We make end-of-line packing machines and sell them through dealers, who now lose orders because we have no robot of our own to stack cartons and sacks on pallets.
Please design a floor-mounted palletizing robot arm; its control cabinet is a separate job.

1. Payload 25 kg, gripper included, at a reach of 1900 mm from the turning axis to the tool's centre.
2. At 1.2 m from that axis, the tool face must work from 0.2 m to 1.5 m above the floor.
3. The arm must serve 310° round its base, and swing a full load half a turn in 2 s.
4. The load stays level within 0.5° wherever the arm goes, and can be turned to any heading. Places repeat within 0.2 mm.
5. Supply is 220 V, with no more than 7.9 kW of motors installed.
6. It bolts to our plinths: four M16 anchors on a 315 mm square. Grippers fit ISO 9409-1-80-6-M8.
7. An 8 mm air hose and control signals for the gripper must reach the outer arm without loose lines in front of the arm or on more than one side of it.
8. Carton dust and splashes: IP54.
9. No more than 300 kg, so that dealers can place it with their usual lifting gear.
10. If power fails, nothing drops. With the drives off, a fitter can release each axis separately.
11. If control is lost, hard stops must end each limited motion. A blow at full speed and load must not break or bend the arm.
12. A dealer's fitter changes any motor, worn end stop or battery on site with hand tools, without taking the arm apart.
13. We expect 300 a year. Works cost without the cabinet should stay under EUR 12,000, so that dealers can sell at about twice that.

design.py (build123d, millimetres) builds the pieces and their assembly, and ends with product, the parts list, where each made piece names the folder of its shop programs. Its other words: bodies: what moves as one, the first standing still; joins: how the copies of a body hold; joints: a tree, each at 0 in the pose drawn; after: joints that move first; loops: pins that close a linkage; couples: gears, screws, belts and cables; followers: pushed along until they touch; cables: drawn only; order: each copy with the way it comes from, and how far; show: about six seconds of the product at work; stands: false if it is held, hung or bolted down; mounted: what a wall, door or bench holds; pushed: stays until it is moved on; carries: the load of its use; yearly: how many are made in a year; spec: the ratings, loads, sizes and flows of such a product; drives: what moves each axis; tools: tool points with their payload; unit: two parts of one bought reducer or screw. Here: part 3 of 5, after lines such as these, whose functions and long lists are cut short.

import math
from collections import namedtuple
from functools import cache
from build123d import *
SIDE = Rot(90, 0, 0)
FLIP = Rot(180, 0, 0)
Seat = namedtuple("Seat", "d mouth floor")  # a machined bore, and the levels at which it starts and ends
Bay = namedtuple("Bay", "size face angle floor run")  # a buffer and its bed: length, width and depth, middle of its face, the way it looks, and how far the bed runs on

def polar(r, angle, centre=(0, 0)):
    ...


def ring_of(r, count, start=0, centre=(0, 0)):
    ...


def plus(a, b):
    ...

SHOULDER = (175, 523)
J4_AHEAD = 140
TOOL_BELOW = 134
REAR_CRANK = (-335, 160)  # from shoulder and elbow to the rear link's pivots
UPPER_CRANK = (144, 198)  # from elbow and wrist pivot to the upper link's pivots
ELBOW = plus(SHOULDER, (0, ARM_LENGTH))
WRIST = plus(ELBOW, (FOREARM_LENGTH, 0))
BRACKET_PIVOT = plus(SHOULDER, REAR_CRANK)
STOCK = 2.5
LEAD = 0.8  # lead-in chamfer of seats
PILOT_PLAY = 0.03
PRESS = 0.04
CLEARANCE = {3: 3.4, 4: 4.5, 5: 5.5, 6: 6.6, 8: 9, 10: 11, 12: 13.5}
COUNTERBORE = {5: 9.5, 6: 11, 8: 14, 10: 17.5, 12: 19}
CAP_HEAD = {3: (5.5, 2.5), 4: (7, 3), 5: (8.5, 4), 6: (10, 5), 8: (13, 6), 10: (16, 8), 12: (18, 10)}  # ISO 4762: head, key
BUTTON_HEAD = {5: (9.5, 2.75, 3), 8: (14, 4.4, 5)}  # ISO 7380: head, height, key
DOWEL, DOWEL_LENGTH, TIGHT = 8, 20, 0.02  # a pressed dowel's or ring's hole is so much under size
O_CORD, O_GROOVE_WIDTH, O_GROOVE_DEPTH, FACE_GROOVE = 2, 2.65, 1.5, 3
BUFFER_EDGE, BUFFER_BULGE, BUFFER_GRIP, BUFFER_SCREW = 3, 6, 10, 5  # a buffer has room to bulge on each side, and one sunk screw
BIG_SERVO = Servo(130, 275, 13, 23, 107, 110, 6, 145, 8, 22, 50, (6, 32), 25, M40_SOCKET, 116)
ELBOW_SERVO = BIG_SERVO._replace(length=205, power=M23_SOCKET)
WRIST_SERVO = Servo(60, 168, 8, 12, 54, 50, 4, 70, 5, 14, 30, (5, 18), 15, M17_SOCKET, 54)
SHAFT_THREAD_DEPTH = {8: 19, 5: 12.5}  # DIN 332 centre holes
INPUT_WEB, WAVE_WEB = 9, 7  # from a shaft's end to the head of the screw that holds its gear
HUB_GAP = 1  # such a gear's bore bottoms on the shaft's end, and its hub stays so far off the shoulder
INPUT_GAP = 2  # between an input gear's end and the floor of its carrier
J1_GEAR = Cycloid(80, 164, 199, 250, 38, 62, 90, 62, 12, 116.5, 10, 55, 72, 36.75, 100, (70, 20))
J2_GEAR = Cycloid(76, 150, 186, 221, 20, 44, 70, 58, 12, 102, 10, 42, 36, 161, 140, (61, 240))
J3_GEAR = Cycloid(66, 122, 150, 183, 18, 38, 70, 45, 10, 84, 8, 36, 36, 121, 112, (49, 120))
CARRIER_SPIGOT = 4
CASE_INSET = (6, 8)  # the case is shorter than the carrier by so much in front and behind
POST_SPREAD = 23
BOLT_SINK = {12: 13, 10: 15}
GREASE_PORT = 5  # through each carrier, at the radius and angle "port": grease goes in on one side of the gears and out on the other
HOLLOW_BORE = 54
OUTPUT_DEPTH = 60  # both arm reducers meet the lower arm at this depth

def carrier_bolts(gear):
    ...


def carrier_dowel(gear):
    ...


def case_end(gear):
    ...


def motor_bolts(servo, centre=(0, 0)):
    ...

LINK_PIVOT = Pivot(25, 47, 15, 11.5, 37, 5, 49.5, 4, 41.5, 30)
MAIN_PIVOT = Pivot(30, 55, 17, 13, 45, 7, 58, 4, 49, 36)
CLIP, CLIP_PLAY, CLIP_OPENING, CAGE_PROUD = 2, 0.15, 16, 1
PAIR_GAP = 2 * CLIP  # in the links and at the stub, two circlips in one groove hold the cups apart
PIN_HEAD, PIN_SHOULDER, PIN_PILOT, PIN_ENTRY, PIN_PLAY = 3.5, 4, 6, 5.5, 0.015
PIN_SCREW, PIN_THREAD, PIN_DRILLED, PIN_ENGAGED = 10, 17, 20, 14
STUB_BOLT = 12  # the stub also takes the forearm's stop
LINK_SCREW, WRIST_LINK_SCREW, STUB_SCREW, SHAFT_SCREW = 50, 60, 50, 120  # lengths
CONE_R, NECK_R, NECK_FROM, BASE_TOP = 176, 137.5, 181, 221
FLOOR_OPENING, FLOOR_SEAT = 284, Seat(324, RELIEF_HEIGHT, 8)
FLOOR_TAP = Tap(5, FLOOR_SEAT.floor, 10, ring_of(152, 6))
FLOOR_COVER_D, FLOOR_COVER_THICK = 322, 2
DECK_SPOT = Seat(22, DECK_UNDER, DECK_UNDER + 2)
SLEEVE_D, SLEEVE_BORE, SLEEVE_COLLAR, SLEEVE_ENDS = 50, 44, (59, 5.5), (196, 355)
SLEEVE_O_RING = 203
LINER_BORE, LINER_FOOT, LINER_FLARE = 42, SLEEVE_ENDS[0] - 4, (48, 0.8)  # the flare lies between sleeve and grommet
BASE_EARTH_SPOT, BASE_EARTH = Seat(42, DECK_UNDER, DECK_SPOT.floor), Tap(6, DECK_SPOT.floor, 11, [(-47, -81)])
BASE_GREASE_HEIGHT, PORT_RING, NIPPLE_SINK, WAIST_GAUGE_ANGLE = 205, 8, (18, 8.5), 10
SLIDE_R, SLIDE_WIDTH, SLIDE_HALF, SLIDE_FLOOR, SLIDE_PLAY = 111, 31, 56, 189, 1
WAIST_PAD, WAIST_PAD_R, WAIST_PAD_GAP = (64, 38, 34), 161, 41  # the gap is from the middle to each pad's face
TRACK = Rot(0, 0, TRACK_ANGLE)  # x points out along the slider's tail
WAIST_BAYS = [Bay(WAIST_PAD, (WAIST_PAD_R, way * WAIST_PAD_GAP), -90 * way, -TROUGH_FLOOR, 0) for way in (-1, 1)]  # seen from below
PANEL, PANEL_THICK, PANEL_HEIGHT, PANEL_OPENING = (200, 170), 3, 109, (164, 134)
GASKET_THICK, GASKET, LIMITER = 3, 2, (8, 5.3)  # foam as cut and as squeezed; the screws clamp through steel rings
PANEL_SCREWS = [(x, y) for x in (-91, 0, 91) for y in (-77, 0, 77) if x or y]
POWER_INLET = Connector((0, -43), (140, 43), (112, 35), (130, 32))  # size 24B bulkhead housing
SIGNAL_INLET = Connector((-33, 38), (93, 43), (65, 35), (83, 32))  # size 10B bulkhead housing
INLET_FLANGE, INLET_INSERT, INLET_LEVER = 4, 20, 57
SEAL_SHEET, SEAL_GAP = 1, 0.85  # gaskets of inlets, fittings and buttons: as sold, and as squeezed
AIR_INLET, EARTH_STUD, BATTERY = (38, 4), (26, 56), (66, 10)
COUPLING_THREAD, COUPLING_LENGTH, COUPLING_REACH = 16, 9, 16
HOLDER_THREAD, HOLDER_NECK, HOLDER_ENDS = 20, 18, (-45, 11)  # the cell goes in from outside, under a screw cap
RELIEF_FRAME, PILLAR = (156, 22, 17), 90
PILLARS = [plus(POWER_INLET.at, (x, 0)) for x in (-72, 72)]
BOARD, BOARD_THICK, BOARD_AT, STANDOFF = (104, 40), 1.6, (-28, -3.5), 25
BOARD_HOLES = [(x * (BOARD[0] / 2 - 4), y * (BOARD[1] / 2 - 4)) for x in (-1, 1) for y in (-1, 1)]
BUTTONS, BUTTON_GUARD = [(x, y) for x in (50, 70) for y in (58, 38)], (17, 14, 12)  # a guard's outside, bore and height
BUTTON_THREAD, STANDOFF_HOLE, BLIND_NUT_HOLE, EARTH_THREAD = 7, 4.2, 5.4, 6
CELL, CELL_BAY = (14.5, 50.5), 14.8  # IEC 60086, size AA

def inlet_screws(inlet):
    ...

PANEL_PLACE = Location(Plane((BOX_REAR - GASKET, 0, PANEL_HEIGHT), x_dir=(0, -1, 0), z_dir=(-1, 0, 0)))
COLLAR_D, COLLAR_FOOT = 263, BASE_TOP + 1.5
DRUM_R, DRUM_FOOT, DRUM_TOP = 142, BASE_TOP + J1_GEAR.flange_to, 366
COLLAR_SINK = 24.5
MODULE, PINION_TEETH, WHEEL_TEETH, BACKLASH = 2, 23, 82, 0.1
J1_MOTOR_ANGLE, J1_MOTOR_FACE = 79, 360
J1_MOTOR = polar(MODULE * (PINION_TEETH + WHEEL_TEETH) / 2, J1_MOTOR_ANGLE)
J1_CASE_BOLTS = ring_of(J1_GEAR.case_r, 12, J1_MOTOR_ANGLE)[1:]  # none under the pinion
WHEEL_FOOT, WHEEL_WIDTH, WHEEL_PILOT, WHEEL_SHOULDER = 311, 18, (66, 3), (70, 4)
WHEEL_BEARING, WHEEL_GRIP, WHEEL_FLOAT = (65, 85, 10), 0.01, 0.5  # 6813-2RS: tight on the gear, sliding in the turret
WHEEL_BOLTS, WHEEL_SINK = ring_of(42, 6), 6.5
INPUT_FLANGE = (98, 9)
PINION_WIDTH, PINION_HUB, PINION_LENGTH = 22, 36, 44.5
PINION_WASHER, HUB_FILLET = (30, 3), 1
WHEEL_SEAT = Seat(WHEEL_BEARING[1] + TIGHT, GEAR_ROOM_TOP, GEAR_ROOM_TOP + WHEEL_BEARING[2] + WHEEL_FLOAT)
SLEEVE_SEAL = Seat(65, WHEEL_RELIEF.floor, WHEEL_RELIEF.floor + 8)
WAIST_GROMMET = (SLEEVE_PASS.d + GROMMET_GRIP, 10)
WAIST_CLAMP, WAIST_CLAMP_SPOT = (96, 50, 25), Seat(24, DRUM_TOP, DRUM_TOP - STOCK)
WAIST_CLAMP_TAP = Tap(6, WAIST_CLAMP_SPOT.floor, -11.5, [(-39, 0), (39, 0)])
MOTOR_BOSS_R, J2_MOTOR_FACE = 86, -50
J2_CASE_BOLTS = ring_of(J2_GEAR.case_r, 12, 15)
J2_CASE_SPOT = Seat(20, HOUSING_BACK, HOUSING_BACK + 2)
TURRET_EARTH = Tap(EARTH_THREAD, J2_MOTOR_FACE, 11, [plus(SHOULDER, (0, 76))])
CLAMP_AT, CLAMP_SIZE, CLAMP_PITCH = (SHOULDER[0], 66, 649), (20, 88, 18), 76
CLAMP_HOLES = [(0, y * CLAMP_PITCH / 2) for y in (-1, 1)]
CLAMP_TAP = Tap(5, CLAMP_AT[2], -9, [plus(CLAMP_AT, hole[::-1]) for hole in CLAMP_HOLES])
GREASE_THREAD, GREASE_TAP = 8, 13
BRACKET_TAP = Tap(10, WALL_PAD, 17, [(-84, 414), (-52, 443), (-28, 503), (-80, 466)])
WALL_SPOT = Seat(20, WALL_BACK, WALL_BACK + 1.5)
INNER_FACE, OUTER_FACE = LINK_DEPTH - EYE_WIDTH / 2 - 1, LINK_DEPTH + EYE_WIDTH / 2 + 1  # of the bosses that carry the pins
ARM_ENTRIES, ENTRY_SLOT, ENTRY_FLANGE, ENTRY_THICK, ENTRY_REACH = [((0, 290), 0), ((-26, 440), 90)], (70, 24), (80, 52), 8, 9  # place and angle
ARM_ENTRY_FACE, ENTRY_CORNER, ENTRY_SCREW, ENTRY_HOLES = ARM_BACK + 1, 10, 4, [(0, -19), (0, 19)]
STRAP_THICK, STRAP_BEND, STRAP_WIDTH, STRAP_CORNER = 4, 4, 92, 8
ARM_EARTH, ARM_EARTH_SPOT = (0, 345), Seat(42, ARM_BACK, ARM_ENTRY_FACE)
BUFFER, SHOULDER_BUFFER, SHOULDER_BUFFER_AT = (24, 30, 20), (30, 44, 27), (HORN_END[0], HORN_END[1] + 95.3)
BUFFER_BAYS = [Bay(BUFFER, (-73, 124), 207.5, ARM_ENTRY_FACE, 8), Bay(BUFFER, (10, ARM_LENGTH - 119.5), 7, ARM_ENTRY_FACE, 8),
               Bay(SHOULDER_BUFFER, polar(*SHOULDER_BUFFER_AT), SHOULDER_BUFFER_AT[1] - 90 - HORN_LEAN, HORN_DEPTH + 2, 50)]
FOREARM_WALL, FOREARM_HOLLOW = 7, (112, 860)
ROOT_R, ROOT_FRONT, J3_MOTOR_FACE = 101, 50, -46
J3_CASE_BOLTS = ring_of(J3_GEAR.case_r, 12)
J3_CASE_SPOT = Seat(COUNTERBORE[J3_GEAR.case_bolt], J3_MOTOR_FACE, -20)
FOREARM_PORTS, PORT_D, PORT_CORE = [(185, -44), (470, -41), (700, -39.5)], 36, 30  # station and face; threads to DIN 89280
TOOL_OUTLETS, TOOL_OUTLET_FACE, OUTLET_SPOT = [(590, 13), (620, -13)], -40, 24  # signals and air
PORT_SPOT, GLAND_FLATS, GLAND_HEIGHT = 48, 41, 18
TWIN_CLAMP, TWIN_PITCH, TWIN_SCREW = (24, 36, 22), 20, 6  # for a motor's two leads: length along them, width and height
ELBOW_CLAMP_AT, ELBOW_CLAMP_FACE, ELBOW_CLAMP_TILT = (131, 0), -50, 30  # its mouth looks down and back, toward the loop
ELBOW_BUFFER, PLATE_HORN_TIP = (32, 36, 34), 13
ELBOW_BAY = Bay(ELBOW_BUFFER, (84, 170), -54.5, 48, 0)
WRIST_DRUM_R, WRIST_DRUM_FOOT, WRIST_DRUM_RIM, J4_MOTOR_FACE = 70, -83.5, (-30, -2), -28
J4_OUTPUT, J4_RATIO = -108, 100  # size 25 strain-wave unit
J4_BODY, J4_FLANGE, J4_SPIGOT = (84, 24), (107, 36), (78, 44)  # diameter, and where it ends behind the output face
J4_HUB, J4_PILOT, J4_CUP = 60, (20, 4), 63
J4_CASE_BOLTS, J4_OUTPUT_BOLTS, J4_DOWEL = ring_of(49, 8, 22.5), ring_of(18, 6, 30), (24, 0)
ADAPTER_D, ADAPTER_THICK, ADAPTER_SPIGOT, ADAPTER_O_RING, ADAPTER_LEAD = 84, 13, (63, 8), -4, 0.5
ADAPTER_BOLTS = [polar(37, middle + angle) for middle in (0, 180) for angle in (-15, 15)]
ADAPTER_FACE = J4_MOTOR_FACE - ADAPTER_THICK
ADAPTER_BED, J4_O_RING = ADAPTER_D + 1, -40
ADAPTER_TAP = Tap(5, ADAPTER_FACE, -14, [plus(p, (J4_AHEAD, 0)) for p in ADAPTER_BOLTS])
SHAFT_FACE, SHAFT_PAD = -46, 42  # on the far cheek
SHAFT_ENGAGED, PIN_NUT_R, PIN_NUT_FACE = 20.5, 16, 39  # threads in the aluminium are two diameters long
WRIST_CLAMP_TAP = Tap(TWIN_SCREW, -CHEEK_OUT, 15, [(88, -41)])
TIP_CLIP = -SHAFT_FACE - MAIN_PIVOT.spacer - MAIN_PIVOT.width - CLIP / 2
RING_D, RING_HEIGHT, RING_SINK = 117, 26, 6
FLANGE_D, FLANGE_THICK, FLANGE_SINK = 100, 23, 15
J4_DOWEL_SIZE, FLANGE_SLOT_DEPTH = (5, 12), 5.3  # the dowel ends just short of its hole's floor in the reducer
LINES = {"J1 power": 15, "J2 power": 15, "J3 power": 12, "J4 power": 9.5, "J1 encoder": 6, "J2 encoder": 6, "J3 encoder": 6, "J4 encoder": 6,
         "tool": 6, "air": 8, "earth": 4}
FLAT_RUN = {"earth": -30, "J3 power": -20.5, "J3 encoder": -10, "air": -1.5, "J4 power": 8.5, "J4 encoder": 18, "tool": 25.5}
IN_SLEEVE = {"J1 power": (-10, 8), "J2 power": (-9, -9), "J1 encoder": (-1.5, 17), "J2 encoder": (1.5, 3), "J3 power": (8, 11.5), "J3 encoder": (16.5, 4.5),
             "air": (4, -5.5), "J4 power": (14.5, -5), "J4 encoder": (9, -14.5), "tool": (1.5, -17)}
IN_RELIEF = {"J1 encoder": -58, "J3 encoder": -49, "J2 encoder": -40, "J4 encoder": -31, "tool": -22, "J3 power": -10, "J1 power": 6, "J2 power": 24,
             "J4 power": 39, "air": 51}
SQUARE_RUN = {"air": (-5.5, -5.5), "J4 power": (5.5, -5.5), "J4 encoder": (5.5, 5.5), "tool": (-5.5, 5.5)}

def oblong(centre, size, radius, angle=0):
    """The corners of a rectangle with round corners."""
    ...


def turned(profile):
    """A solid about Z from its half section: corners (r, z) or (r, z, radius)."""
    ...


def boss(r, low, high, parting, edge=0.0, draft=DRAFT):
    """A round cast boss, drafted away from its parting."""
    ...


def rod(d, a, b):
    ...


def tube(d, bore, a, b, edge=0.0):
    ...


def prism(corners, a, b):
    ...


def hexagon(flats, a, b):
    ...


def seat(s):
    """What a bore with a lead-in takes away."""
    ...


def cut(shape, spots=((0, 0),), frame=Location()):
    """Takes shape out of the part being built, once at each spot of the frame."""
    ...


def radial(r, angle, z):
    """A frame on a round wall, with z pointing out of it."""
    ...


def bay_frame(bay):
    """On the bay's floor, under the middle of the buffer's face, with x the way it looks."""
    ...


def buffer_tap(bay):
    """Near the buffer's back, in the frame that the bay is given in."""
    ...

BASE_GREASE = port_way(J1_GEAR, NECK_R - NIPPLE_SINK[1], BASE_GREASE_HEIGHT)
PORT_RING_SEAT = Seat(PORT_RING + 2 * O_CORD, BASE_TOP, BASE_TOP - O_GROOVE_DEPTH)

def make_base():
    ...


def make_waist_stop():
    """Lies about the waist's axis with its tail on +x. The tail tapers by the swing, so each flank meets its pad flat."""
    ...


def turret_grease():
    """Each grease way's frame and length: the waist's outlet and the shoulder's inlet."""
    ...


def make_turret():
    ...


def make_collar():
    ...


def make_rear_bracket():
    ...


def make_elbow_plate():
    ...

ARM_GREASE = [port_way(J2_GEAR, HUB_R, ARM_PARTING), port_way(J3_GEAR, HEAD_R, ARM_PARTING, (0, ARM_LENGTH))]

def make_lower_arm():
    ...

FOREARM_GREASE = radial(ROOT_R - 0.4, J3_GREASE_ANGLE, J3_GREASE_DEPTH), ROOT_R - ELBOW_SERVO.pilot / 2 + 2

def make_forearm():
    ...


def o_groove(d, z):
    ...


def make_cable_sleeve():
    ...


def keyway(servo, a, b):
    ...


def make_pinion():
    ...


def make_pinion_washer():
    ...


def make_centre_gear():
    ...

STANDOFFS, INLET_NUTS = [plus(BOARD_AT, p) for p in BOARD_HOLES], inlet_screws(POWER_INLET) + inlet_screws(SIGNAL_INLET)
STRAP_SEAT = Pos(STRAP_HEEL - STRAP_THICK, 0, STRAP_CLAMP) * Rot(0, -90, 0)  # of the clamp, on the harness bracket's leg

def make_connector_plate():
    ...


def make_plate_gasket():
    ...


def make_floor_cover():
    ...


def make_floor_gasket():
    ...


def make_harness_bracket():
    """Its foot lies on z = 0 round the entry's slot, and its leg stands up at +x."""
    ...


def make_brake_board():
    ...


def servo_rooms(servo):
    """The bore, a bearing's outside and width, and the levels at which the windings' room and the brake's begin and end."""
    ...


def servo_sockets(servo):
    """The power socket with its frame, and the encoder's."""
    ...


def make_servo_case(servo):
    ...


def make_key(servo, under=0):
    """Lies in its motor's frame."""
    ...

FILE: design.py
def make_servo_rotor(servo):
    bore, _, _, windings, brake = servo_rooms(servo)
    shaft, journal, magnets = servo.shaft / 2, servo.journal / 2 - 0.02, 0.29 * bore
    with BuildPart() as rotor:
        add(turned([(0, servo.shaft_length), (shaft - 0.5, servo.shaft_length), (shaft, servo.shaft_length - 0.5), (shaft, servo.spigot), (journal, servo.spigot),
                    (journal, windings[0] - 0.05), (journal + 3, windings[0] - 0.05), (journal + 3, windings[0] - 12), (magnets, windings[0] - 12), (magnets, windings[1] + 12),
                    (journal + 3, windings[1] + 12), (journal + 3, windings[1] + 0.05), (journal, windings[1] + 0.05), (journal, brake[1]), (4.5, brake[1]), (4.5, brake[1] - 16), (0, brake[1] - 16)]))
        cut(make_key(servo, TIGHT))
        cut(rod(servo.bolt, servo.shaft_length, servo.shaft_length - SHAFT_THREAD_DEPTH[servo.bolt]))
    return rotor.part


def make_servo_stator(servo):
    bore, _, _, (front, back), _ = servo_rooms(servo)
    air = 0.29 * bore + 0.5
    with BuildPart() as stator:
        add(tube(bore, 2 * air, back + 12, front - 12))
        add(turned([(air + 2, back + 2, 2), (bore / 2 - 2, back + 2, 2), (bore / 2 - 2, front - 2, 2), (air + 2, front - 2, 2)]))
    return stator.part


def make_servo_brake(servo):
    bore, _, _, _, (front, back) = servo_rooms(servo)
    with BuildPart() as brake:
        add(tube(bore, servo.journal + 0.4, back, front))
        cut(tube(bore + 2, bore - 10, back + 6, back + 12))
    return brake.part


def make_servo_encoder(servo):
    back = servo_rooms(servo)[4][1]
    return tube(35, 9.2, back - 20, back - 0.2, edge=0.5) + tube(35, servo.journal + 2, back - 1, back)


def make_servo_bearing(servo):
    _, outside, width, _, _ = servo_rooms(servo)
    return tube(outside, servo.journal, -width, 0, edge=0.5)


def servo_bearings(servo):
    return [Pos(0, 0, z) for z in (-4, servo_rooms(servo)[3][1])]


def make_plug(socket):
    """An angled circular plug with its coupling nut; the cable leaves toward +x."""
    thread, _, length, height, reach = socket
    with BuildPart() as plug:
        add(tube(thread + 4, 2, 0.5, height + thread / 2, edge=0.8) + rod(6, 2, height + thread / 2))
        add(rod(thread - 3, 0, reach - 6).moved(radial(0, 0, height)))
        add(hexagon(thread - 3, reach - 6, reach).moved(radial(0, 0, height)))
        cut(rod(thread, 0, length))
    return plug.part


# ---- Bought cycloidal reducers: z = 0 is the output face, and the unit lies toward -z
def gear_levels(gear):
    """Where the oil seal, the two main bearings, the two discs and the spur gears begin and end."""
    rear = 18 - gear.length
    middle = (rear - 22) / 2
    return (-12, -6), [(-22, -12), (rear - 10, rear)], [(middle + 0.5, -23), (rear + 1, middle - 0.5)], (0.5 - gear.length, 7.5 - gear.length)


def cranks(gear):
    return ring_of(gear.crank_r, 3)


def posts(gear, width, a, b):
    with BuildPart() as three:
        with BuildSketch(Plane.XY.offset(a)):
            for angle in (60, 180, 300):
                SlotArc(Edge.make_circle(gear.bolt_r, Plane.XY, angle - POST_SPREAD, angle + POST_SPREAD), width)
        extrude(amount=b - a)
    return three.part


def case_bolts(gear):
    return {J1_GEAR: [(x, -y) for x, y in J1_CASE_BOLTS], J2_GEAR: J2_CASE_BOLTS, J3_GEAR: J3_CASE_BOLTS}[gear]


def case_o_ring(gear):
    return -gear.flange_to - 5


CASE_SKIN = 3  # under the blind threads of the arm reducers


def make_reducer_case(gear):
    body, flange, bore, pins, end = (gear.body - PILOT_PLAY) / 2, gear.flange / 2, gear.carrier / 2 + 5, gear.carrier / 2 + 2, -case_end(gear)
    bearings = gear_levels(gear)[1]
    with BuildPart() as case:
        add(turned([(bore, -CASE_INSET[0]), (body - LEAD, -CASE_INSET[0]), (body, -CASE_INSET[0] - LEAD), (body, -gear.flange_from),
                    (flange - 0.5, -gear.flange_from), (flange, -gear.flange_from - 0.5), (flange, LEAD - gear.flange_to), (flange - LEAD, -gear.flange_to),
                    (body, -gear.flange_to), (body, end + LEAD), (body - LEAD, end), (bore, end), (bore, bearings[1][1]), (pins, bearings[1][1]), (pins, bearings[0][0]), (bore, bearings[0][0])]))
        cut(o_groove(gear.body, case_o_ring(gear)))
        if gear is J1_GEAR:
            cut(rod(CLEARANCE[gear.case_bolt], -gear.flange_to, -gear.flange_from), case_bolts(gear))
        else:
            cut(rod(gear.case_bolt, -gear.flange_to, -gear.flange_from - CASE_SKIN), case_bolts(gear))
    return case.part


CARRIER_THREAD_DEPTH = 24


def make_reducer_carrier(gear):
    r, pilot, back = gear.carrier / 2, (gear.pilot - PILOT_PLAY) / 2, -gear.length
    _, (front, rear), _, spur = gear_levels(gear)
    with BuildPart() as carrier:
        add(turned([(0, CARRIER_SPIGOT), (pilot - LEAD, CARRIER_SPIGOT), (pilot, CARRIER_SPIGOT - LEAD), (pilot, 0), (r, 0), (r, front[1] + 0.03), (r - 7.02, front[1] + 0.03), (r - 7.02, front[0]), (0, front[0])]))
        add(posts(gear, gear.bolt + 6, rear[1], front[0]))
        add(turned([(0, rear[1]), (r - 7.02, rear[1]), (r - 7.02, rear[0] - 0.03), (r, rear[0] - 0.03), (r, back), (0, back)]))
        cut(rod(2 * gear.crank_r - gear.input + 2, back, spur[1] + 0.3) + rod(16.05, back, front[1] - 1), cranks(gear))
        cut(rod(DOWEL, 0, -DOWEL_LENGTH / 2 - 1), [carrier_dowel(gear)])
        cut(rod(GREASE_PORT, 0, front[0]), [polar(gear.port[0], gear.port[1] * (-1 if gear is J1_GEAR else 1))])
        if gear is J1_GEAR:
            cut(rod(HOLLOW_BORE, back, CARRIER_SPIGOT) + rod(gear.input + 0.06, back, back + 16.05))
            cut(rod(gear.bolt, 0, -CARRIER_THREAD_DEPTH), carrier_bolts(gear))
        else:
            cut(rod(gear.input + 0.06, back, front[0]))
            cut(rod(CLEARANCE[gear.bolt], back, 0) + rod(COUNTERBORE[gear.bolt], back, back + BOLT_SINK[gear.bolt]), carrier_bolts(gear))
    return carrier.part


def make_reducer_disc(gear):
    """Lobes and pins are not drawn."""
    low, high = gear_levels(gear)[2][0]
    with BuildPart() as disc:
        add(tube(gear.carrier + 3.6, HOLLOW_BORE + 4 if gear is J1_GEAR else gear.input + 4, low, high))
        cut(posts(gear, gear.bolt + 10, low - 1, high + 1))
        cut(rod(24.05, low, high), cranks(gear))
    return disc.part


def reducer_discs(gear):
    first, second = gear_levels(gear)[2]
    return [Location(), Pos(0, 0, second[0] - first[0])]


def make_reducer_crank(gear):
    """A crankshaft with its spur gear, drawn at its pitch circle."""
    _, (front, _), discs, spur = gear_levels(gear)
    with BuildPart() as crank:
        add(rod(16, spur[0], front[1] - 1.5))
        add(rod(24, discs[1][0], discs[0][1]))
        add(rod(2 * gear.crank_r - gear.input - 0.4, *spur))
    return crank.part


def make_reducer_bearing(gear):
    low, high = gear_levels(gear)[1][0]
    return tube(gear.carrier + 10, gear.carrier - 14, low, high, edge=0.5)


def reducer_bearings(gear):
    first, second = gear_levels(gear)[1]
    return [Location(), Pos(0, 0, second[0] - first[0])]


def lip_seal(outside, shaft, low, high):
    """A radial shaft seal, open toward +z."""
    r, lip, web = outside / 2, shaft / 2, min(1.5, (outside - shaft) / 6)
    return turned([(lip + 0.5, low), (r, low), (r, high), (r - web, high), (r - web, low + web), (lip + web, low + web), (lip + web, high - 0.5), (lip, high - 0.5), (lip, high - 1.5)])


def make_reducer_seal(gear):
    low, high = gear_levels(gear)[0]
    return lip_seal(gear.carrier + 10, gear.carrier, -high, -low).rotate(Axis.X, 180)


def make_reducer_input(gear, motor_face):
    """The input gear, keyed to the motor's shaft and screwed against its end."""
    mouth, tip = (motor_face - OUTPUT_DEPTH + z for z in (BIG_SERVO.spigot + HUB_GAP, BIG_SERVO.shaft_length))
    with BuildPart() as pinion:
        add(rod(gear.input, mouth, gear_levels(gear)[1][0][0] - INPUT_GAP))
        cut(seat(Seat(BIG_SERVO.shaft, mouth, tip)) + keyway(BIG_SERVO, mouth, tip))
        cut(rod(CLEARANCE[BIG_SERVO.bolt], tip, 0) + rod(COUNTERBORE[BIG_SERVO.bolt], tip + INPUT_WEB, 0))
    return pinion.part


def make_hollow_input():
    """The waist reducer's input gear, with the flange that takes the centre gear."""
    face = BASE_TOP - WHEEL_FOOT
    with BuildPart() as gear:
        add(tube(J1_GEAR.input, HOLLOW_BORE, face, 16 - J1_GEAR.length))
        add(tube(INPUT_FLANGE[0], HOLLOW_BORE, face, face + INPUT_FLANGE[1]))
        add(tube(WHEEL_PILOT[0] - PILOT_PLAY, HOLLOW_BORE, face - WHEEL_PILOT[1], face + 1, edge=0.5))
        cut(rod(6, face, face + INPUT_FLANGE[1]), WHEEL_BOLTS)
    return gear.part


# ---- Bought strain-wave unit, in the same frame as the cycloidal ones
def make_circular_spline():
    body, flange, spigot = (J4_BODY[0] - PILOT_PLAY) / 2, J4_FLANGE[0] / 2, (J4_SPIGOT[0] - PILOT_PLAY) / 2
    race, cup = J4_HUB / 2 + 0.04, J4_CUP / 2
    with BuildPart() as case:
        add(turned([(race, -1), (body - 0.5, -1), (body, -1.5), (body, -J4_BODY[1]), (flange, -J4_BODY[1]), (flange, -J4_FLANGE[1]), (spigot, -J4_FLANGE[1]), (spigot, 0.5 - J4_SPIGOT[1]),
                    (spigot - 0.5, -J4_SPIGOT[1]), (cup + 0.2, -J4_SPIGOT[1]), (cup + 0.2, -30), (cup + 2, -30), (cup + 2, -12.5), (race, -12.5), (race, -11), (race + 4, -7), (race, -3)]))
        cut(rod(CLEARANCE[5], -J4_FLANGE[1], -J4_BODY[1]), J4_CASE_BOLTS)
        cut(o_groove(J4_SPIGOT[0], J4_O_RING))
    return case.part


J4_THREAD_DEPTH = 11


def make_output_ring():
    """The inner ring of the cross-roller bearing, with its rollers."""
    r = J4_HUB / 2
    with BuildPart() as ring:
        add(turned([(0, 0), (r, 0), (r, -3), (r + 4, -7), (r, -11), (r, -13), (0, -13)]))
        cut(seat(Seat(J4_PILOT[0], 0, -J4_PILOT[1] - 1)))
        cut(rod(6, 0, -J4_THREAD_DEPTH), J4_OUTPUT_BOLTS)
        cut(rod(J4_DOWEL_SIZE[0], 0, -J4_DOWEL_SIZE[1] / 2 - 1), [J4_DOWEL])
    return ring.part


def make_flexspline():
    r = J4_CUP / 2
    return turned([(8, -13), (20, -13), (20, -15), (r, -15), (r, -43), (r - 0.8, -43), (r - 0.8, -15.8), (20, -15.8), (20, -18), (8, -18)])

def make_wave_generator():
    """Keyed to the motor's shaft and screwed against its end."""
    mouth, tip = (J4_OUTPUT - J4_MOTOR_FACE + z for z in (WRIST_SERVO.spigot + HUB_GAP, WRIST_SERVO.shaft_length))
    with BuildPart() as generator:
        add(rod(J4_CUP - 1.7, -43, -31))
        add(rod(26, mouth, -43))
        cut(seat(Seat(WRIST_SERVO.shaft, mouth, tip)) + keyway(WRIST_SERVO, mouth, tip))
        cut(rod(CLEARANCE[WRIST_SERVO.bolt], tip, 0) + rod(COUNTERBORE[WRIST_SERVO.bolt], tip + WAVE_WEB, 0))
    return generator.part


# ---- Other bought parts
def raceway(pivot, z):
    return pivot.outside / 2 - 4.5 + 2.7 * z / pivot.width


def make_cup(pivot):
    return turned([(raceway(pivot, 0), 0), (pivot.outside / 2, 0), (pivot.outside / 2, pivot.cup), (raceway(pivot, pivot.cup), pivot.cup)])


def make_cone(pivot):
    """The inner ring with its rollers and their cage."""
    back, rim = pivot.width - 2, pivot.ring / 2 + 1
    cage = [(rim, 0), (rim, -CAGE_PROUD), (raceway(pivot, 0) - 0.5, -CAGE_PROUD), (raceway(pivot, 0) - 0.5, 1)]
    return turned([(pivot.bore / 2, 0), *cage, (raceway(pivot, 1) - 0.02, 1), (raceway(pivot, back) - 0.02, back),
                   (pivot.collar / 2, back), (pivot.collar / 2, pivot.width), (pivot.bore / 2 + 0.6, pivot.width), (pivot.bore / 2, pivot.width - 0.6)])


def make_circlip(pivot):
    """Two turns of flat wire without lugs, drawn as one turn that is open toward +x."""
    with BuildPart() as clip:
        with BuildSketch():
            Circle(pivot.groove / 2 - 0.05)
            Circle(pivot.clip_bore / 2, mode=Mode.SUBTRACT)
            Polygon((0, 0), polar(pivot.groove, -CLIP_OPENING), polar(pivot.groove, CLIP_OPENING), align=None, mode=Mode.SUBTRACT)
        extrude(amount=CLIP / 2, both=True)
    return clip.part


def make_wheel_bearing(outer):
    """The balls go with the inner ring, the two seals with the outer."""
    bore, outside, width = WHEEL_BEARING
    balls = Solid.make_torus((bore + outside) / 4, 3 + 0.02 * outer).moved(Pos(0, 0, width / 2))
    seals = [tube(outside - 5, bore + 6.1, z, z + 1) for z in (0.4, width - 1.4)]
    return tube(outside, outside - 6, 0, width, edge=0.3) - balls + seals if outer else tube(bore + 6, bore, 0, width, edge=0.3) + balls


def make_o_ring(seat_d):
    return Solid.make_torus((seat_d - 2 * O_GROOVE_DEPTH + O_CORD) / 2, O_CORD / 2)


def make_face_ring(unit):
    return Solid.make_torus((unit.face_ring + O_CORD) / 2, O_CORD / 2)


def make_cap_screw(d, length):
    head, key = CAP_HEAD[d]
    with BuildPart() as screw:
        add(turned([(0, -length), (d / 2 - 0.3, -length), (d / 2, 0.3 - length), (d / 2, 0), (head / 2, 0), (head / 2, 0.9 * d), (head / 2 - 0.1 * d, d), (0, d)]))
        cut(hexagon(key, 0.45 * d, d))
    return screw.part


def make_button_screw(d, length):
    head, height, key = BUTTON_HEAD[d]
    with BuildPart() as screw:
        add(turned([(0, -length), (d / 2 - 0.3, -length), (d / 2, 0.3 - length), (d / 2, 0), (head / 2, 0), (head / 2, 0.15 * height), (0.45 * head, 0.4 * height), (0.68 * key, height), (0, height)]))
        cut(hexagon(key, 0.4 * height, height))
    return screw.part


def make_dowel(d, length):
    return turned([(0, 0), (0.4 * d, 0), (d / 2, 0.1 * d), (d / 2, length - 0.1 * d), (0.4 * d, length), (0, length)])


def make_nipple():
    """DIN 71412, M8."""
    with BuildPart() as nipple:
        add(rod(GREASE_THREAD, -6, 0) + hexagon(9, 0, 3))
        add(turned([(0, 3), (2.3, 3), (2.3, 6), (3.25, 8), (2, 10), (0, 10)]))
    return nipple.part


def make_drain_plug():
    """DIN 906, flush with its rim."""
    return rod(GREASE_THREAD, -8.5, -0.5) - hexagon(4, -4.5, 0)


def make_buffer(size):
    """Lies in its bay's frame; a bonded steel face isn't drawn."""
    long, wide, deep = size
    hole = buffer_tap(Bay(size, (0, 0), 0, 0, 0))
    with BuildPart() as buffer:
        Box(long, wide, deep, align=(Align.MAX, Align.CENTER, Align.MAX))
        fillet(buffer.edges(), BUFFER_EDGE)
        cut(rod(CLEARANCE[hole.d], -deep, 0) + rod(COUNTERBORE[hole.d], -deep, -BUFFER_GRIP), hole.spots)
    return buffer.part


def make_inlet(inlet):
    """A bulkhead housing with its insert and locking lever; z = 0 is the plate's outer face."""
    long, wide = inlet.cutout
    with BuildPart() as housing:
        add(prism(oblong((0, 0), inlet.flange, 3), SEAL_GAP, INLET_FLANGE))
        add(prism(oblong((0, 0), (long + 6, wide + 2), 6), INLET_FLANGE, 28))
        add(prism(oblong((0, 0), (long - 2, wide - 2), 2), -INLET_INSERT - PANEL_THICK, SEAL_GAP))
        add(prism(oblong((0, 0), (long / 2, INLET_LEVER), 2), 12, 22))
        cut(prism(oblong((0, 0), (long, wide - 4), 3), 14, 28))
        cut(rod(2.5, 4, 14), [(x * 7.5, y * 9.5) for x in range(-int(long / 20), int(long / 20) + 1) for y in (-1, 0, 1)])
        cut(rod(CLEARANCE[4], 0, INLET_FLANGE), inlet_screws(inlet._replace(at=(0, 0))))
    return housing.part


def make_inlet_gasket(inlet):
    half = SEAL_SHEET / 2
    with BuildPart() as gasket:
        add(prism(oblong((0, 0), inlet.flange, 3), -half, half))
        cut(prism(oblong((0, 0), inlet.cutout, 2), -half, half))
        cut(rod(CLEARANCE[4], -half, half), inlet_screws(inlet._replace(at=(0, 0))))
    return gasket.part


def make_coupling(bore):
    """A bulkhead fitting, M16 x 1, for a hose or a circular plug."""
    with BuildPart() as coupling:
        add(rod(13, -COUPLING_REACH, 20) + rod(COUPLING_THREAD, -COUPLING_LENGTH, 0) + hexagon(19, 0, 6))
        cut(rod(bore, -COUPLING_REACH, 20) if bore < 9 else rod(bore, 10, 20))
    return coupling.part


BUTTON_BODY, BUTTON_TAGS, BUTTON_TAG_END = 10, (-2, 2), -19


def make_button():
    with BuildPart() as button:
        add([prism(oblong((x, 0), (2, 0.6), 0), BUTTON_TAG_END, -14) for x in BUTTON_TAGS])
        add([rod(BUTTON_BODY, -14, -PANEL_THICK - SEAL_GAP), rod(BUTTON_THREAD, -PANEL_THICK - SEAL_GAP, 3), rod(4, 3, 8)])
    return button.part


def make_button_guard():
    """A panel nut with a collar that stands over the button."""
    outside, bore, height = BUTTON_GUARD
    return tube(outside, BUTTON_THREAD, 0, 2) + tube(outside, bore, 2, height)


CELL_FOOT = HOLDER_ENDS[0] + 3


def make_battery_holder():
    """z = 0 is the plate's outer face."""
    with BuildPart() as holder:
        add([rod(HOLDER_NECK, *HOLDER_ENDS), rod(HOLDER_THREAD, -COUPLING_LENGTH, SEAL_GAP), rod(HOLDER_THREAD + 4, SEAL_GAP, 4)])
        cut(rod(CELL_BAY, CELL_FOOT, HOLDER_ENDS[1]))
    return holder.part


def make_battery_cap():
    with BuildPart() as cap:
        add(tube(HOLDER_NECK + 4, HOLDER_NECK, 4, HOLDER_ENDS[1]) + rod(HOLDER_NECK + 4, HOLDER_ENDS[1], HOLDER_ENDS[1] + 3))
        add(rod(6, CELL_FOOT + CELL[1], HOLDER_ENDS[1]))
    return cap.part


def make_cell():
    return rod(CELL[0], 0, CELL[1] - 1.2) + rod(5, 0, CELL[1])


def make_earth_lug():
    with BuildPart() as lug:
        add(rod(12, 0, 1) + prism(oblong((10, 0), (12, 6), 0), 0, 1) + prism(oblong((15, 0), (8, 6), 0), 0, 5))
        cut(rod(6.4, 0, 1))
    return lug.part


def make_nut(d, flats, height):
    return hexagon(flats, 0, height) - rod(d, 0, height)


def make_sealing_washer(d, bore):
    return tube(d, bore, -SEAL_SHEET / 2, SEAL_SHEET / 2)


BLIND_NUT_THREAD, STANDOFF_THREAD, PILLAR_THREAD = (1.4, -7.5), 9.5, 12


def make_blind_nut():
    return rod(BLIND_NUT_HOLE + PRESS, 0, BLIND_NUT_THREAD[0]) + rod(8, -9, 0) - rod(4, *BLIND_NUT_THREAD)


def make_standoff():
    return rod(STANDOFF_HOLE + PRESS, 0, STANDOFF) - rod(3, STANDOFF - STANDOFF_THREAD, STANDOFF)


def make_pillar():
    return hexagon(8, 0, PILLAR) - rod(5, 0, PILLAR_THREAD) - rod(5, PILLAR - PILLAR_THREAD, PILLAR)


def make_relief_frame():
    length, width, thick = RELIEF_FRAME
    with BuildPart() as frame:
        add(prism(oblong((0, 0), (length, width), 4), 0, thick))
        add([rod(LINES[line], 0, thick).moved(Pos(x, 0)) for line, x in IN_RELIEF.items()], mode=Mode.SUBTRACT)
        cut(rod(CLEARANCE[5], 0, thick), [(x, 0) for x, _ in PILLARS])
    return frame.part


def make_flat_entry():
    with BuildPart() as entry:
        add(prism(oblong((0, 0), ENTRY_FLANGE, ENTRY_CORNER), -ENTRY_THICK, 0) + prism(oblong((0, 0), plus(ENTRY_SLOT, (-0.4, -0.4)), ENTRY_CORNER), 0, ENTRY_REACH))
        add([rod(LINES[line], -ENTRY_THICK, ENTRY_REACH).moved(Pos(x, 0)) for line, x in FLAT_RUN.items()], mode=Mode.SUBTRACT)
        cut(rod(CLEARANCE[ENTRY_SCREW], -ENTRY_THICK, 0), ENTRY_HOLES)
    return entry.part


def make_gland(lines):
    """Without lines, a blanking plug."""
    with BuildPart() as gland:
        add(hexagon(GLAND_FLATS, -6, 0) + rod(PORT_D, 0, FOREARM_WALL + 1))
        if lines:
            add(boss(GLAND_FLATS / 2 - 1, -GLAND_HEIGHT, -6, -6, edge=4))
        for line in lines:
            cut(rod(LINES[line], -GLAND_HEIGHT, FOREARM_WALL + 1), [SQUARE_RUN[line]])
    return gland.part


def make_twin_clamp(axis):
    """A motor's two leads pass along x."""
    length, width, height = TWIN_CLAMP
    with BuildPart() as clamp:
        add(prism(oblong((0, 0), (length, width), 3), 0, height))
        for lead, y in (("power", TWIN_PITCH / 2), ("encoder", -TWIN_PITCH / 2)):
            cut(rod(LINES[f"{axis} {lead}"], -length, length), frame=Pos(0, y) * radial(0, 0, height / 2))
        cut(rod(CLEARANCE[TWIN_SCREW], 0, height))
    return clamp.part


def make_waist_clamp():
    """Stands on two feet, just clear of the grommet that it keeps in."""
    length, width, height = WAIST_CLAMP
    with BuildPart() as clamp:
        add(prism(oblong((0, 0), (length, width), 6), STOCK + 0.5, height))
        with Locations(*WAIST_CLAMP_TAP.spots):
            add(rod(16, 0, height))
        cut(rod(CLEARANCE[WAIST_CLAMP_TAP.d], 0, height), WAIST_CLAMP_TAP.spots)
        for line, place in IN_SLEEVE.items():
            cut(rod(LINES[line], 0, height), [place])
    return clamp.part


def make_sleeve_liner():
    top = SLEEVE_ENDS[1]
    with BuildPart() as liner:
        add([rod(SLEEVE_BORE + PRESS, LINER_FOOT, top), rod(LINER_FLARE[0], top, top + LINER_FLARE[1])])
        cut(rod(LINER_BORE, LINER_FOOT, top + LINER_FLARE[1]))
    return liner.part


def make_waist_entry():
    with BuildPart() as entry:
        add(rod(WAIST_GROMMET[0], -WAIST_GROMMET[1], 0))
        for line, place in IN_SLEEVE.items():
            cut(rod(LINES[line], -WAIST_GROMMET[1], 0), [place])
    return entry.part


def make_harness_clamp():
    length, width, height = CLAMP_SIZE
    with BuildPart() as clamp:
        add(prism(oblong((0, 0), (length, width), 3), 0, height))
        add([rod(LINES[line], -length, length).moved(Pos(0, -y) * radial(0, 0, height / 2)) for line, y in FLAT_RUN.items()], mode=Mode.SUBTRACT)
        cut(rod(CLEARANCE[CLAMP_TAP.d], 0, height), CLAMP_HOLES)
    return clamp.part


# ---- Where the units sit
def side(point, depth=0.0):
    return SIDE * Pos(*point, depth)


def each(frame, spots, z, turn=Location()):
    return [frame * Pos(*p, z) * turn for p in spots]


WORLD = Location()
J1_UNIT = Pos(0, 0, BASE_TOP) * FLIP
J2_UNIT = side(SHOULDER, OUTPUT_DEPTH)
J3_UNIT = side(ELBOW, OUTPUT_DEPTH)
J4_AXIS = Pos(WRIST[0] + J4_AHEAD, 0, WRIST[1])
J4_UNIT = J4_AXIS * Pos(0, 0, J4_OUTPUT) * FLIP
J1_SERVO = Pos(*J1_MOTOR, J1_MOTOR_FACE) * Rot(0, 180, 0)
J2_SERVO = side(SHOULDER, J2_MOTOR_FACE) * Rot(0, 0, 180)
J3_SERVO = side(ELBOW, J3_MOTOR_FACE)
J4_SERVO = J4_AXIS * Pos(0, 0, J4_MOTOR_FACE) * Rot(0, 180, 0)
WHEEL_TURN = Rot(0, 0, J1_MOTOR_ANGLE + 180 / WHEEL_TEETH)
PINION_PLACE = Pos(*J1_MOTOR, J1_MOTOR_FACE - BIG_SERVO.spigot - PINION_LENGTH) * Rot(0, 0, J1_MOTOR_ANGLE + 180)
BIG_ROTORS = [Pos(*J1_MOTOR, J1_MOTOR_FACE) * Rot(0, 0, J1_MOTOR_ANGLE + 180) * FLIP, side(SHOULDER, J2_MOTOR_FACE)]
J3_ROTOR = side(ELBOW, J3_MOTOR_FACE)
J4_ROTOR = J4_AXIS * Pos(0, 0, J4_MOTOR_FACE) * FLIP
TOOL_FACE = J4_AXIS * Pos(0, 0, -TOOL_BELOW)
FLOOR_COVER_FACE = FLOOR_SEAT.floor - GASKET - FLOOR_COVER_THICK
PANEL_OUTSIDE = PANEL_PLACE * Pos(0, 0, PANEL_THICK)
BOARD_PLACE = PANEL_OUTSIDE * Pos(*BOARD_AT, -STANDOFF) * FLIP
BATTERY_PLACE = PANEL_OUTSIDE * Pos(*BATTERY)
RELIEF_PLACE = PANEL_PLACE * Pos(*POWER_INLET.at, -PILLAR) * FLIP
AIR_PLACE = PANEL_OUTSIDE * Pos(*AIR_INLET, SEAL_GAP)
EARTH_PLACES = [PANEL_PLACE * Pos(*EARTH_STUD) * FLIP * Rot(0, 0, 90),
                *[frame * Rot(0, 180, 0) for frame in (side(TURRET_EARTH.spots[0], J2_MOTOR_FACE), side(plus(SHOULDER, ARM_EARTH), ARM_ENTRY_FACE), Pos(*BASE_EARTH.spots[0], BASE_EARTH.mouth))]]
# Each pivot's frame stands on the face that carries its pin: bracket, plate (rear, front), wrist; then elbow stub and wrist shaft
LINK_PIVOTS = [side(BRACKET_PIVOT, INNER_FACE), side(plus(ELBOW, REAR_CRANK), OUTER_FACE) * FLIP,
               side(plus(ELBOW, UPPER_CRANK), OUTER_FACE) * FLIP, side(plus(WRIST, UPPER_CRANK), INNER_FACE)]
STUB_PIVOT, WRIST_PIVOT = side(ELBOW, OUTER_FACE) * FLIP, side(WRIST, SHAFT_FACE)
ENTRY_PLACES = [side(plus(SHOULDER, at), ARM_ENTRY_FACE - under) * Rot(0, 0, angle) for (at, angle), under in zip(ARM_ENTRIES, (0, STRAP_THICK))]
STRAP_PLACE = side(plus(SHOULDER, ARM_ENTRIES[1][0]), ARM_ENTRY_FACE) * Rot(0, 180, 0)
HARNESS_CLAMPS = [Pos(*CLAMP_AT) * Rot(0, 0, 90), STRAP_PLACE * STRAP_SEAT * Rot(0, 0, 180)]
ADAPTER_PLACE = J4_AXIS * Pos(0, 0, ADAPTER_FACE)
LEAD_CLAMPS = {"J3": side(plus(ELBOW, ELBOW_CLAMP_AT), ELBOW_CLAMP_FACE) * FLIP * Rot(0, 0, ELBOW_CLAMP_TILT - 90),
               "J4": side(plus(WRIST, WRIST_CLAMP_TAP.spots[0]), WRIST_CLAMP_TAP.mouth) * Rot(0, 180, 0)}


def along(frames, z, turn=Location()):
    return [frame * Pos(0, 0, z) * turn for frame in frames]


def clip_places(frames, pivot, pairs):
    """One circlip in each of those pivots, then the second of each pair."""
    first = pivot.spacer + pivot.width + CLIP / 2
    return along(frames, first) + along(pairs, first + CLIP)


def bearing_pair(frame, pivot):
    clip = pivot.spacer + pivot.width
    return [frame * Pos(0, 0, clip) * FLIP, frame * Pos(0, 0, clip + PAIR_GAP)]


LINK_BEARINGS = [place for frame in LINK_PIVOTS for place in bearing_pair(frame, LINK_PIVOT)]
MAIN_BEARINGS = bearing_pair(STUB_PIVOT, MAIN_PIVOT) + [side(WRIST) * turn * Pos(0, 0, TIP_CLIP + CLIP / 2) for turn in (FLIP, WORLD)]
MAIN_ENDS = [STUB_PIVOT, WRIST_PIVOT, side(WRIST, -SHAFT_FACE) * FLIP]


def plug_place(frame, servo, socket, turn):
    return frame * servo_sockets(servo)[socket][1] * Rot(0, 0, turn)


PLUGS = {"J1 power": plug_place(J1_SERVO, BIG_SERVO, 0, 180), "J2 power": plug_place(J2_SERVO, BIG_SERVO, 0, -90), "J3 power": plug_place(J3_SERVO, ELBOW_SERVO, 0, -90),
         "J1 encoder": plug_place(J1_SERVO, BIG_SERVO, 1, 90), "J2 encoder": plug_place(J2_SERVO, BIG_SERVO, 1, 90), "J3 encoder": plug_place(J3_SERVO, ELBOW_SERVO, 1, 90),
         "J4 encoder": plug_place(J4_SERVO, WRIST_SERVO, 1, 145), "J4 power": plug_place(J4_SERVO, WRIST_SERVO, 0, 180)}
NIPPLES = [BASE_GREASE[0], turret_grease()[1][0], side(ELBOW) * FOREARM_GREASE[0]]
WAIST_OUTLET, DRAIN_PLUGS = turret_grease()[0][0], [side(SHOULDER) * frame for frame, _ in ARM_GREASE]
FOREARM_ENTRIES = [side(plus(ELBOW, (x, 0)), face) for x, face in FOREARM_PORTS]
OUTLETS = dict(zip(("tool", "air"), each(side(ELBOW), TOOL_OUTLETS, TOOL_OUTLET_FACE - SEAL_GAP, FLIP)))
BAYS = [(side(SHOULDER), bay) for bay in BUFFER_BAYS] + [(side(ELBOW), ELBOW_BAY)] + [(TRACK * FLIP, bay) for bay in WAIST_BAYS]


def buffers(size):
    return put_at([frame * bay_frame(bay) for frame, bay in BAYS if bay.size == size], make_buffer(size))


# ---- Screws: kind, thread, length, and the places of their heads
# Cap screws from M5 up are class 12.9 and set with medium threadlocker, on degreased faces; grease plugs and nipples with thread sealant
SCREWS = {
    "Waist carrier screw": ("ISO4762", 12, 45, each(WORLD, carrier_bolts(J1_GEAR), DECK_SPOT.floor, FLIP)),
    "Collar screw": ("ISO4762", 10, 55, each(WORLD, J1_CASE_BOLTS, COLLAR_FOOT + COLLAR_SINK, FLIP)),
    "Centre gear screw": ("ISO4762", 6, 20, each(WHEEL_TURN, WHEEL_BOLTS, WHEEL_FOOT + WHEEL_WIDTH - WHEEL_SINK)),
    "Pinion screw": ("ISO7380", 8, 20, along([PINION_PLACE], -PINION_WASHER[1], FLIP)),
    "Input screw": ("ISO4762", 8, 25, along([BIG_ROTORS[1], J3_ROTOR], BIG_SERVO.shaft_length + INPUT_WEB)),
    "Wave generator screw": ("ISO4762", 5, 16, along([J4_ROTOR], WRIST_SERVO.shaft_length + WAVE_WEB)),
    "Motor screw": ("ISO4762", 8, 25, each(J1_SERVO, motor_bolts(BIG_SERVO), -BIG_SERVO.plate, FLIP) + each(J2_SERVO, motor_bolts(BIG_SERVO), -BIG_SERVO.plate, FLIP)),
    "Elbow motor screw": ("ISO4762", 8, 30, each(J3_SERVO, motor_bolts(ELBOW_SERVO), -ELBOW_SERVO.plate, FLIP)),
    "Wrist motor screw": ("ISO4762", 5, 20, each(J4_SERVO, motor_bolts(WRIST_SERVO), -WRIST_SERVO.plate, FLIP)),
    "Shoulder case screw": ("ISO4762", 10, 55, each(side(SHOULDER), J2_CASE_BOLTS, J2_CASE_SPOT.floor, FLIP)),
    "Shoulder carrier screw": ("ISO4762", 12, 90, each(J2_UNIT, carrier_bolts(J2_GEAR), BOLT_SINK[12] - J2_GEAR.length, FLIP)),
    "Elbow case screw": ("ISO4762", 8, 55, each(side(ELBOW), J3_CASE_BOLTS, J3_CASE_SPOT.floor, FLIP)),
    "Elbow carrier screw": ("ISO4762", 10, 70, each(J3_UNIT, carrier_bolts(J3_GEAR), BOLT_SINK[10] - J3_GEAR.length, FLIP)),
    "Bracket screw": ("ISO4762", 10, 30, each(SIDE, BRACKET_TAP.spots, WALL_SPOT.floor, FLIP)),
    "Link pin screw": ("ISO4762", PIN_SCREW, LINK_SCREW, along(LINK_PIVOTS[:3], LINK_SCREW - PIN_ENGAGED - PIN_PILOT)),
    "Wrist link screw": ("ISO4762", PIN_SCREW, WRIST_LINK_SCREW, along(LINK_PIVOTS[3:], LINK_SCREW - PIN_ENGAGED - PIN_PILOT)),
    "Buffer screw": ("ISO4762", BUFFER_SCREW, 2 * BUFFER_GRIP, [place for frame, bay in BAYS for place in each(frame, buffer_tap(bay).spots, bay.floor - BUFFER_GRIP, FLIP)]),
    "Adapter screw": ("ISO4762", ADAPTER_TAP.d, 25, each(ADAPTER_PLACE, ADAPTER_BOLTS, ADAPTER_THICK)),
    "Stub screw": ("ISO4762", STUB_BOLT, STUB_SCREW, along([STUB_PIVOT], STUB_SCREW - PIN_ENGAGED - PIN_PILOT)),
    "Wrist shaft screw": ("ISO4762", PIN_SCREW, SHAFT_SCREW, along([WRIST_PIVOT], SHAFT_SCREW - SHAFT_ENGAGED - PIN_PILOT)),
    "Wrist ring screw": ("ISO4762", 5, 45, each(J4_UNIT, J4_CASE_BOLTS, RING_HEIGHT - J4_BODY[1] - RING_SINK)),
    "Flange screw": ("ISO4762", 6, 20, each(TOOL_FACE, J4_OUTPUT_BOLTS, FLANGE_SINK, FLIP)),
    "Clamp screw": ("ISO4762", 5, 25, [place for frame in HARNESS_CLAMPS for place in each(frame, CLAMP_HOLES, CLAMP_SIZE[2])]),
    "Waist clamp screw": ("ISO4762", WAIST_CLAMP_TAP.d, 35, each(WORLD, WAIST_CLAMP_TAP.spots, WAIST_CLAMP_TAP.mouth + WAIST_CLAMP[2])),
    "Lead clamp screw": ("ISO4762", TWIN_SCREW, 35, along(LEAD_CLAMPS.values(), TWIN_CLAMP[2])),
    "Entry screw": ("ISO4762", ENTRY_SCREW, 20, [place for frame in ENTRY_PLACES for place in each(frame, ENTRY_HOLES, -ENTRY_THICK, FLIP)]),
    "Grease plug": ("ISO7380", GREASE_THREAD, 10, [WAIST_OUTLET]),
    "Plate screw": ("ISO7380", 5, 12, each(PANEL_OUTSIDE, PANEL_SCREWS, 0)),
    "Floor screw": ("ISO7380", 5, 12, each(WORLD, FLOOR_TAP.spots, FLOOR_COVER_FACE, FLIP)),
    "Inlet screw": ("ISO4762", 4, 12, each(PANEL_OUTSIDE, INLET_NUTS, INLET_FLANGE)),
    "Board screw": ("ISO4762", 3, 8, each(BOARD_PLACE, BOARD_HOLES, BOARD_THICK)),
    "Relief screw": ("ISO4762", 5, 25, each(PANEL_PLACE, PILLARS, -PILLAR - RELIEF_FRAME[2], FLIP)),
    "Earth screw": ("ISO4762", EARTH_THREAD, 10, along(EARTH_PLACES[1:], 1.7)),
}


def put_at(places, piece):
    return [place * piece for place in places]


def screws(name):
    kind, d, length, places = SCREWS[name]
    return put_at(places, (make_cap_screw if kind == "ISO4762" else make_button_screw)(d, length))

if __name__ == "__main__":
    big = [J1_SERVO, J2_SERVO]
    assembly = Compound(children=[
        make_base(),  # Base-1
        Pos(0, 0, FLOOR_COVER_FACE) * make_floor_cover(),  # Floor cover-1
        Pos(0, 0, FLOOR_SEAT.floor - (GASKET + GASKET_THICK) / 2) * make_floor_gasket(),  # Floor gasket-1
        Pos(0, 0, SLEEVE_ENDS[0]) * make_cable_sleeve(),  # Cable sleeve-1
        make_sleeve_liner(),  # Sleeve liner-1
        Pos(0, 0, SLEEVE_O_RING) * make_o_ring(SLEEVE_D),  # Small O-ring-1
        TRACK * Pos(0, 0, SLIDE_FLOOR) * make_waist_stop(),  # Waist stop-1
        *buffers(WAIST_PAD),  # Waist pad
        Pos(*polar(*J1_GEAR.port), PORT_RING_SEAT.floor + O_CORD / 2) * Solid.make_torus((PORT_RING + O_CORD) / 2, O_CORD / 2),  # Port ring-1
        PANEL_PLACE * make_connector_plate(),  # Connector plate-1
        PANEL_PLACE * Pos(0, 0, -(GASKET + GASKET_THICK) / 2) * make_plate_gasket(),  # Plate gasket-1
        PANEL_OUTSIDE * Pos(*POWER_INLET.at) * make_inlet(POWER_INLET),  # Power inlet-1
        PANEL_OUTSIDE * Pos(*SIGNAL_INLET.at) * make_inlet(SIGNAL_INLET),  # Signal inlet-1
        PANEL_OUTSIDE * Pos(*POWER_INLET.at, SEAL_GAP / 2) * make_inlet_gasket(POWER_INLET),  # Power inlet gasket-1
        PANEL_OUTSIDE * Pos(*SIGNAL_INLET.at, SEAL_GAP / 2) * make_inlet_gasket(SIGNAL_INLET),  # Signal inlet gasket-1
        *put_at(each(PANEL_PLACE, PANEL_SCREWS, -GASKET) + each(WORLD, FLOOR_TAP.spots, FLOOR_SEAT.floor - GASKET), tube(*LIMITER, 0, GASKET)),  # Limiter ring
        *put_at(each(PANEL_PLACE, INLET_NUTS, 0), make_blind_nut()),  # Inlet nut
        *put_at([AIR_PLACE, OUTLETS["air"]], make_coupling(6)),  # Air coupling
        PANEL_PLACE * Pos(*AIR_INLET) * FLIP * make_nut(COUPLING_THREAD, 19, 4),  # Coupling nut-1
        *put_at(along([AIR_PLACE, *OUTLETS.values()], -SEAL_GAP / 2), make_sealing_washer(21, COUPLING_THREAD)),  # Fitting seal
        OUTLETS["tool"] * make_coupling(10),  # Tool socket-1
        *put_at(each(PANEL_OUTSIDE, BUTTONS, 0), make_button()),  # Brake button
        *put_at(each(PANEL_OUTSIDE, BUTTONS, 0), make_button_guard()),  # Button guard
        *put_at(each(PANEL_PLACE, BUTTONS, -SEAL_GAP / 2), make_sealing_washer(BUTTON_BODY, BUTTON_THREAD)),  # Button seal
        *put_at(each(PANEL_OUTSIDE, STANDOFFS, 0, FLIP), make_standoff()),  # Standoff
        *put_at(each(PANEL_OUTSIDE, PILLARS, 0, FLIP), rod(5, 0, 12)),  # Pillar stud
        *put_at(each(PANEL_PLACE, PILLARS, 0, FLIP), make_pillar()),  # Pillar
        RELIEF_PLACE * make_relief_frame(),  # Relief frame-1
        BATTERY_PLACE * Pos(0, 0, SEAL_GAP / 2) * make_sealing_washer(HOLDER_THREAD + 4, HOLDER_THREAD),  # Holder seal-1
        PANEL_PLACE * Pos(*BATTERY) * FLIP * make_nut(HOLDER_THREAD, 24, 4),  # Holder nut-1
        BOARD_PLACE * make_brake_board(),  # Brake board-1
        BATTERY_PLACE * make_battery_holder(),  # Battery holder-1
        BATTERY_PLACE * Pos(0, 0, CELL_FOOT) * make_cell(),  # Battery-1
        BATTERY_PLACE * make_battery_cap(),  # Battery cap-1
        EARTH_PLACES[0] * Pos(0, 0, -PANEL_THICK) * rod(EARTH_THREAD, 0, 12),  # Earth stud-1
        *put_at(EARTH_PLACES, make_earth_lug()),  # Earth lug
        *put_at(along(EARTH_PLACES, 1), tube(11, 6.4, 0, 0.7)),  # Lock washer
        EARTH_PLACES[0] * Pos(0, 0, 1.7) * make_nut(EARTH_THREAD, 10, 5.2),  # Earth nut-1
        # Waist
        make_turret(),  # Turret-1
        Pos(0, 0, COLLAR_FOOT) * make_collar(),  # Collar-1
        SIDE * make_rear_bracket(),  # Rear bracket-1
        J1_UNIT * make_reducer_case(J1_GEAR),  # J1 reducer case-1
        J1_UNIT * make_reducer_carrier(J1_GEAR),  # J1 reducer carrier-1
        *put_at([J1_UNIT * p for p in reducer_discs(J1_GEAR)], make_reducer_disc(J1_GEAR)),  # J1 reducer disc
        *put_at(each(J1_UNIT, cranks(J1_GEAR), 0), make_reducer_crank(J1_GEAR)),  # J1 reducer crank
        *put_at([J1_UNIT * p for p in reducer_bearings(J1_GEAR)], make_reducer_bearing(J1_GEAR)),  # J1 main bearing
        J1_UNIT * make_reducer_seal(J1_GEAR),  # J1 oil seal-1
        WHEEL_TURN * J1_UNIT * make_hollow_input(),  # J1 reducer input-1
        J1_UNIT * Pos(0, 0, case_o_ring(J1_GEAR)) * make_o_ring(J1_GEAR.body),  # J1 O-ring-1
        J1_UNIT * Pos(0, 0, O_GROOVE_DEPTH - O_CORD / 2) * make_face_ring(J1_GEAR),  # J1 face ring-1
        WHEEL_TURN * Pos(0, 0, WHEEL_FOOT) * make_centre_gear(),  # Centre gear-1
        Pos(0, 0, WHEEL_SEAT.mouth) * make_wheel_bearing(False),  # Gear bearing inner-1
        Pos(0, 0, WHEEL_SEAT.mouth) * make_wheel_bearing(True),  # Gear bearing outer-1
        Pos(0, 0, SLEEVE_SEAL.floor) * FLIP * lip_seal(SLEEVE_SEAL.d, SLEEVE_D, 0, 8),  # Sleeve seal-1
        PINION_PLACE * make_pinion(),  # Pinion-1
        PINION_PLACE * FLIP * make_pinion_washer(),  # Pinion washer-1
        *put_at(big, make_servo_case(BIG_SERVO)),  # Main motor case
        *put_at(big, make_servo_stator(BIG_SERVO)),  # Main motor stator
        *put_at(BIG_ROTORS, make_servo_rotor(BIG_SERVO)),  # Main motor rotor
        *put_at(big, make_servo_brake(BIG_SERVO)),  # Main motor brake
        *put_at(big, make_servo_encoder(BIG_SERVO)),  # Main motor encoder
        *put_at([frame * p for frame in big for p in servo_bearings(BIG_SERVO)], make_servo_bearing(BIG_SERVO)),  # Main motor bearing
        *put_at([*BIG_ROTORS, J3_ROTOR], make_key(BIG_SERVO)),  # Motor key
        *put_at(along([*big, J3_SERVO], O_GROOVE_DEPTH - O_CORD / 2), make_face_ring(BIG_SERVO)),  # Motor O-ring
        Pos(0, 0, DRUM_TOP) * make_waist_entry(),  # Waist cable entry-1
        Pos(0, 0, WAIST_CLAMP_TAP.mouth) * make_waist_clamp(),  # Waist clamp-1
        *put_at(HARNESS_CLAMPS, make_harness_clamp()),  # Harness clamp
        # Shoulder
        side(SHOULDER) * make_lower_arm(),  # Lower arm-1
        J2_UNIT * make_reducer_case(J2_GEAR),  # J2 reducer case-1
        J2_UNIT * make_reducer_carrier(J2_GEAR),  # J2 reducer carrier-1
        *put_at([J2_UNIT * p for p in reducer_discs(J2_GEAR)], make_reducer_disc(J2_GEAR)),  # J2 reducer disc
        *put_at(each(J2_UNIT, cranks(J2_GEAR), 0), make_reducer_crank(J2_GEAR)),  # J2 reducer crank
        *put_at([J2_UNIT * p for p in reducer_bearings(J2_GEAR)], make_reducer_bearing(J2_GEAR)),  # J2 main bearing
        J2_UNIT * make_reducer_seal(J2_GEAR),  # J2 oil seal-1
        J2_UNIT * make_reducer_input(J2_GEAR, J2_MOTOR_FACE),  # J2 reducer input-1
        J2_UNIT * Pos(0, 0, case_o_ring(J2_GEAR)) * make_o_ring(J2_GEAR.body),  # J2 O-ring-1
        J2_UNIT * Pos(0, 0, O_GROOVE_DEPTH - O_CORD / 2) * make_face_ring(J2_GEAR),  # J2 face ring-1
        *put_at(ENTRY_PLACES, make_flat_entry()),  # Arm cable entry
        *buffers(BUFFER),  # Buffer
        *buffers(SHOULDER_BUFFER),  # Shoulder buffer
        STRAP_PLACE * make_harness_bracket(),  # Harness bracket-1
        # Elbow
        side(ELBOW) * make_forearm(),  # Forearm-1
        side(ELBOW) * make_elbow_plate(),  # Elbow plate-1
        *buffers(ELBOW_BUFFER),  # Elbow buffer
        J3_UNIT * make_reducer_case(J3_GEAR),  # J3 reducer case-1
        J3_UNIT * make_reducer_carrier(J3_GEAR),  # J3 reducer carrier-1
        *put_at([J3_UNIT * p for p in reducer_discs(J3_GEAR)], make_reducer_disc(J3_GEAR)),  # J3 reducer disc
        *put_at(each(J3_UNIT, cranks(J3_GEAR), 0), make_reducer_crank(J3_GEAR)),  # J3 reducer crank
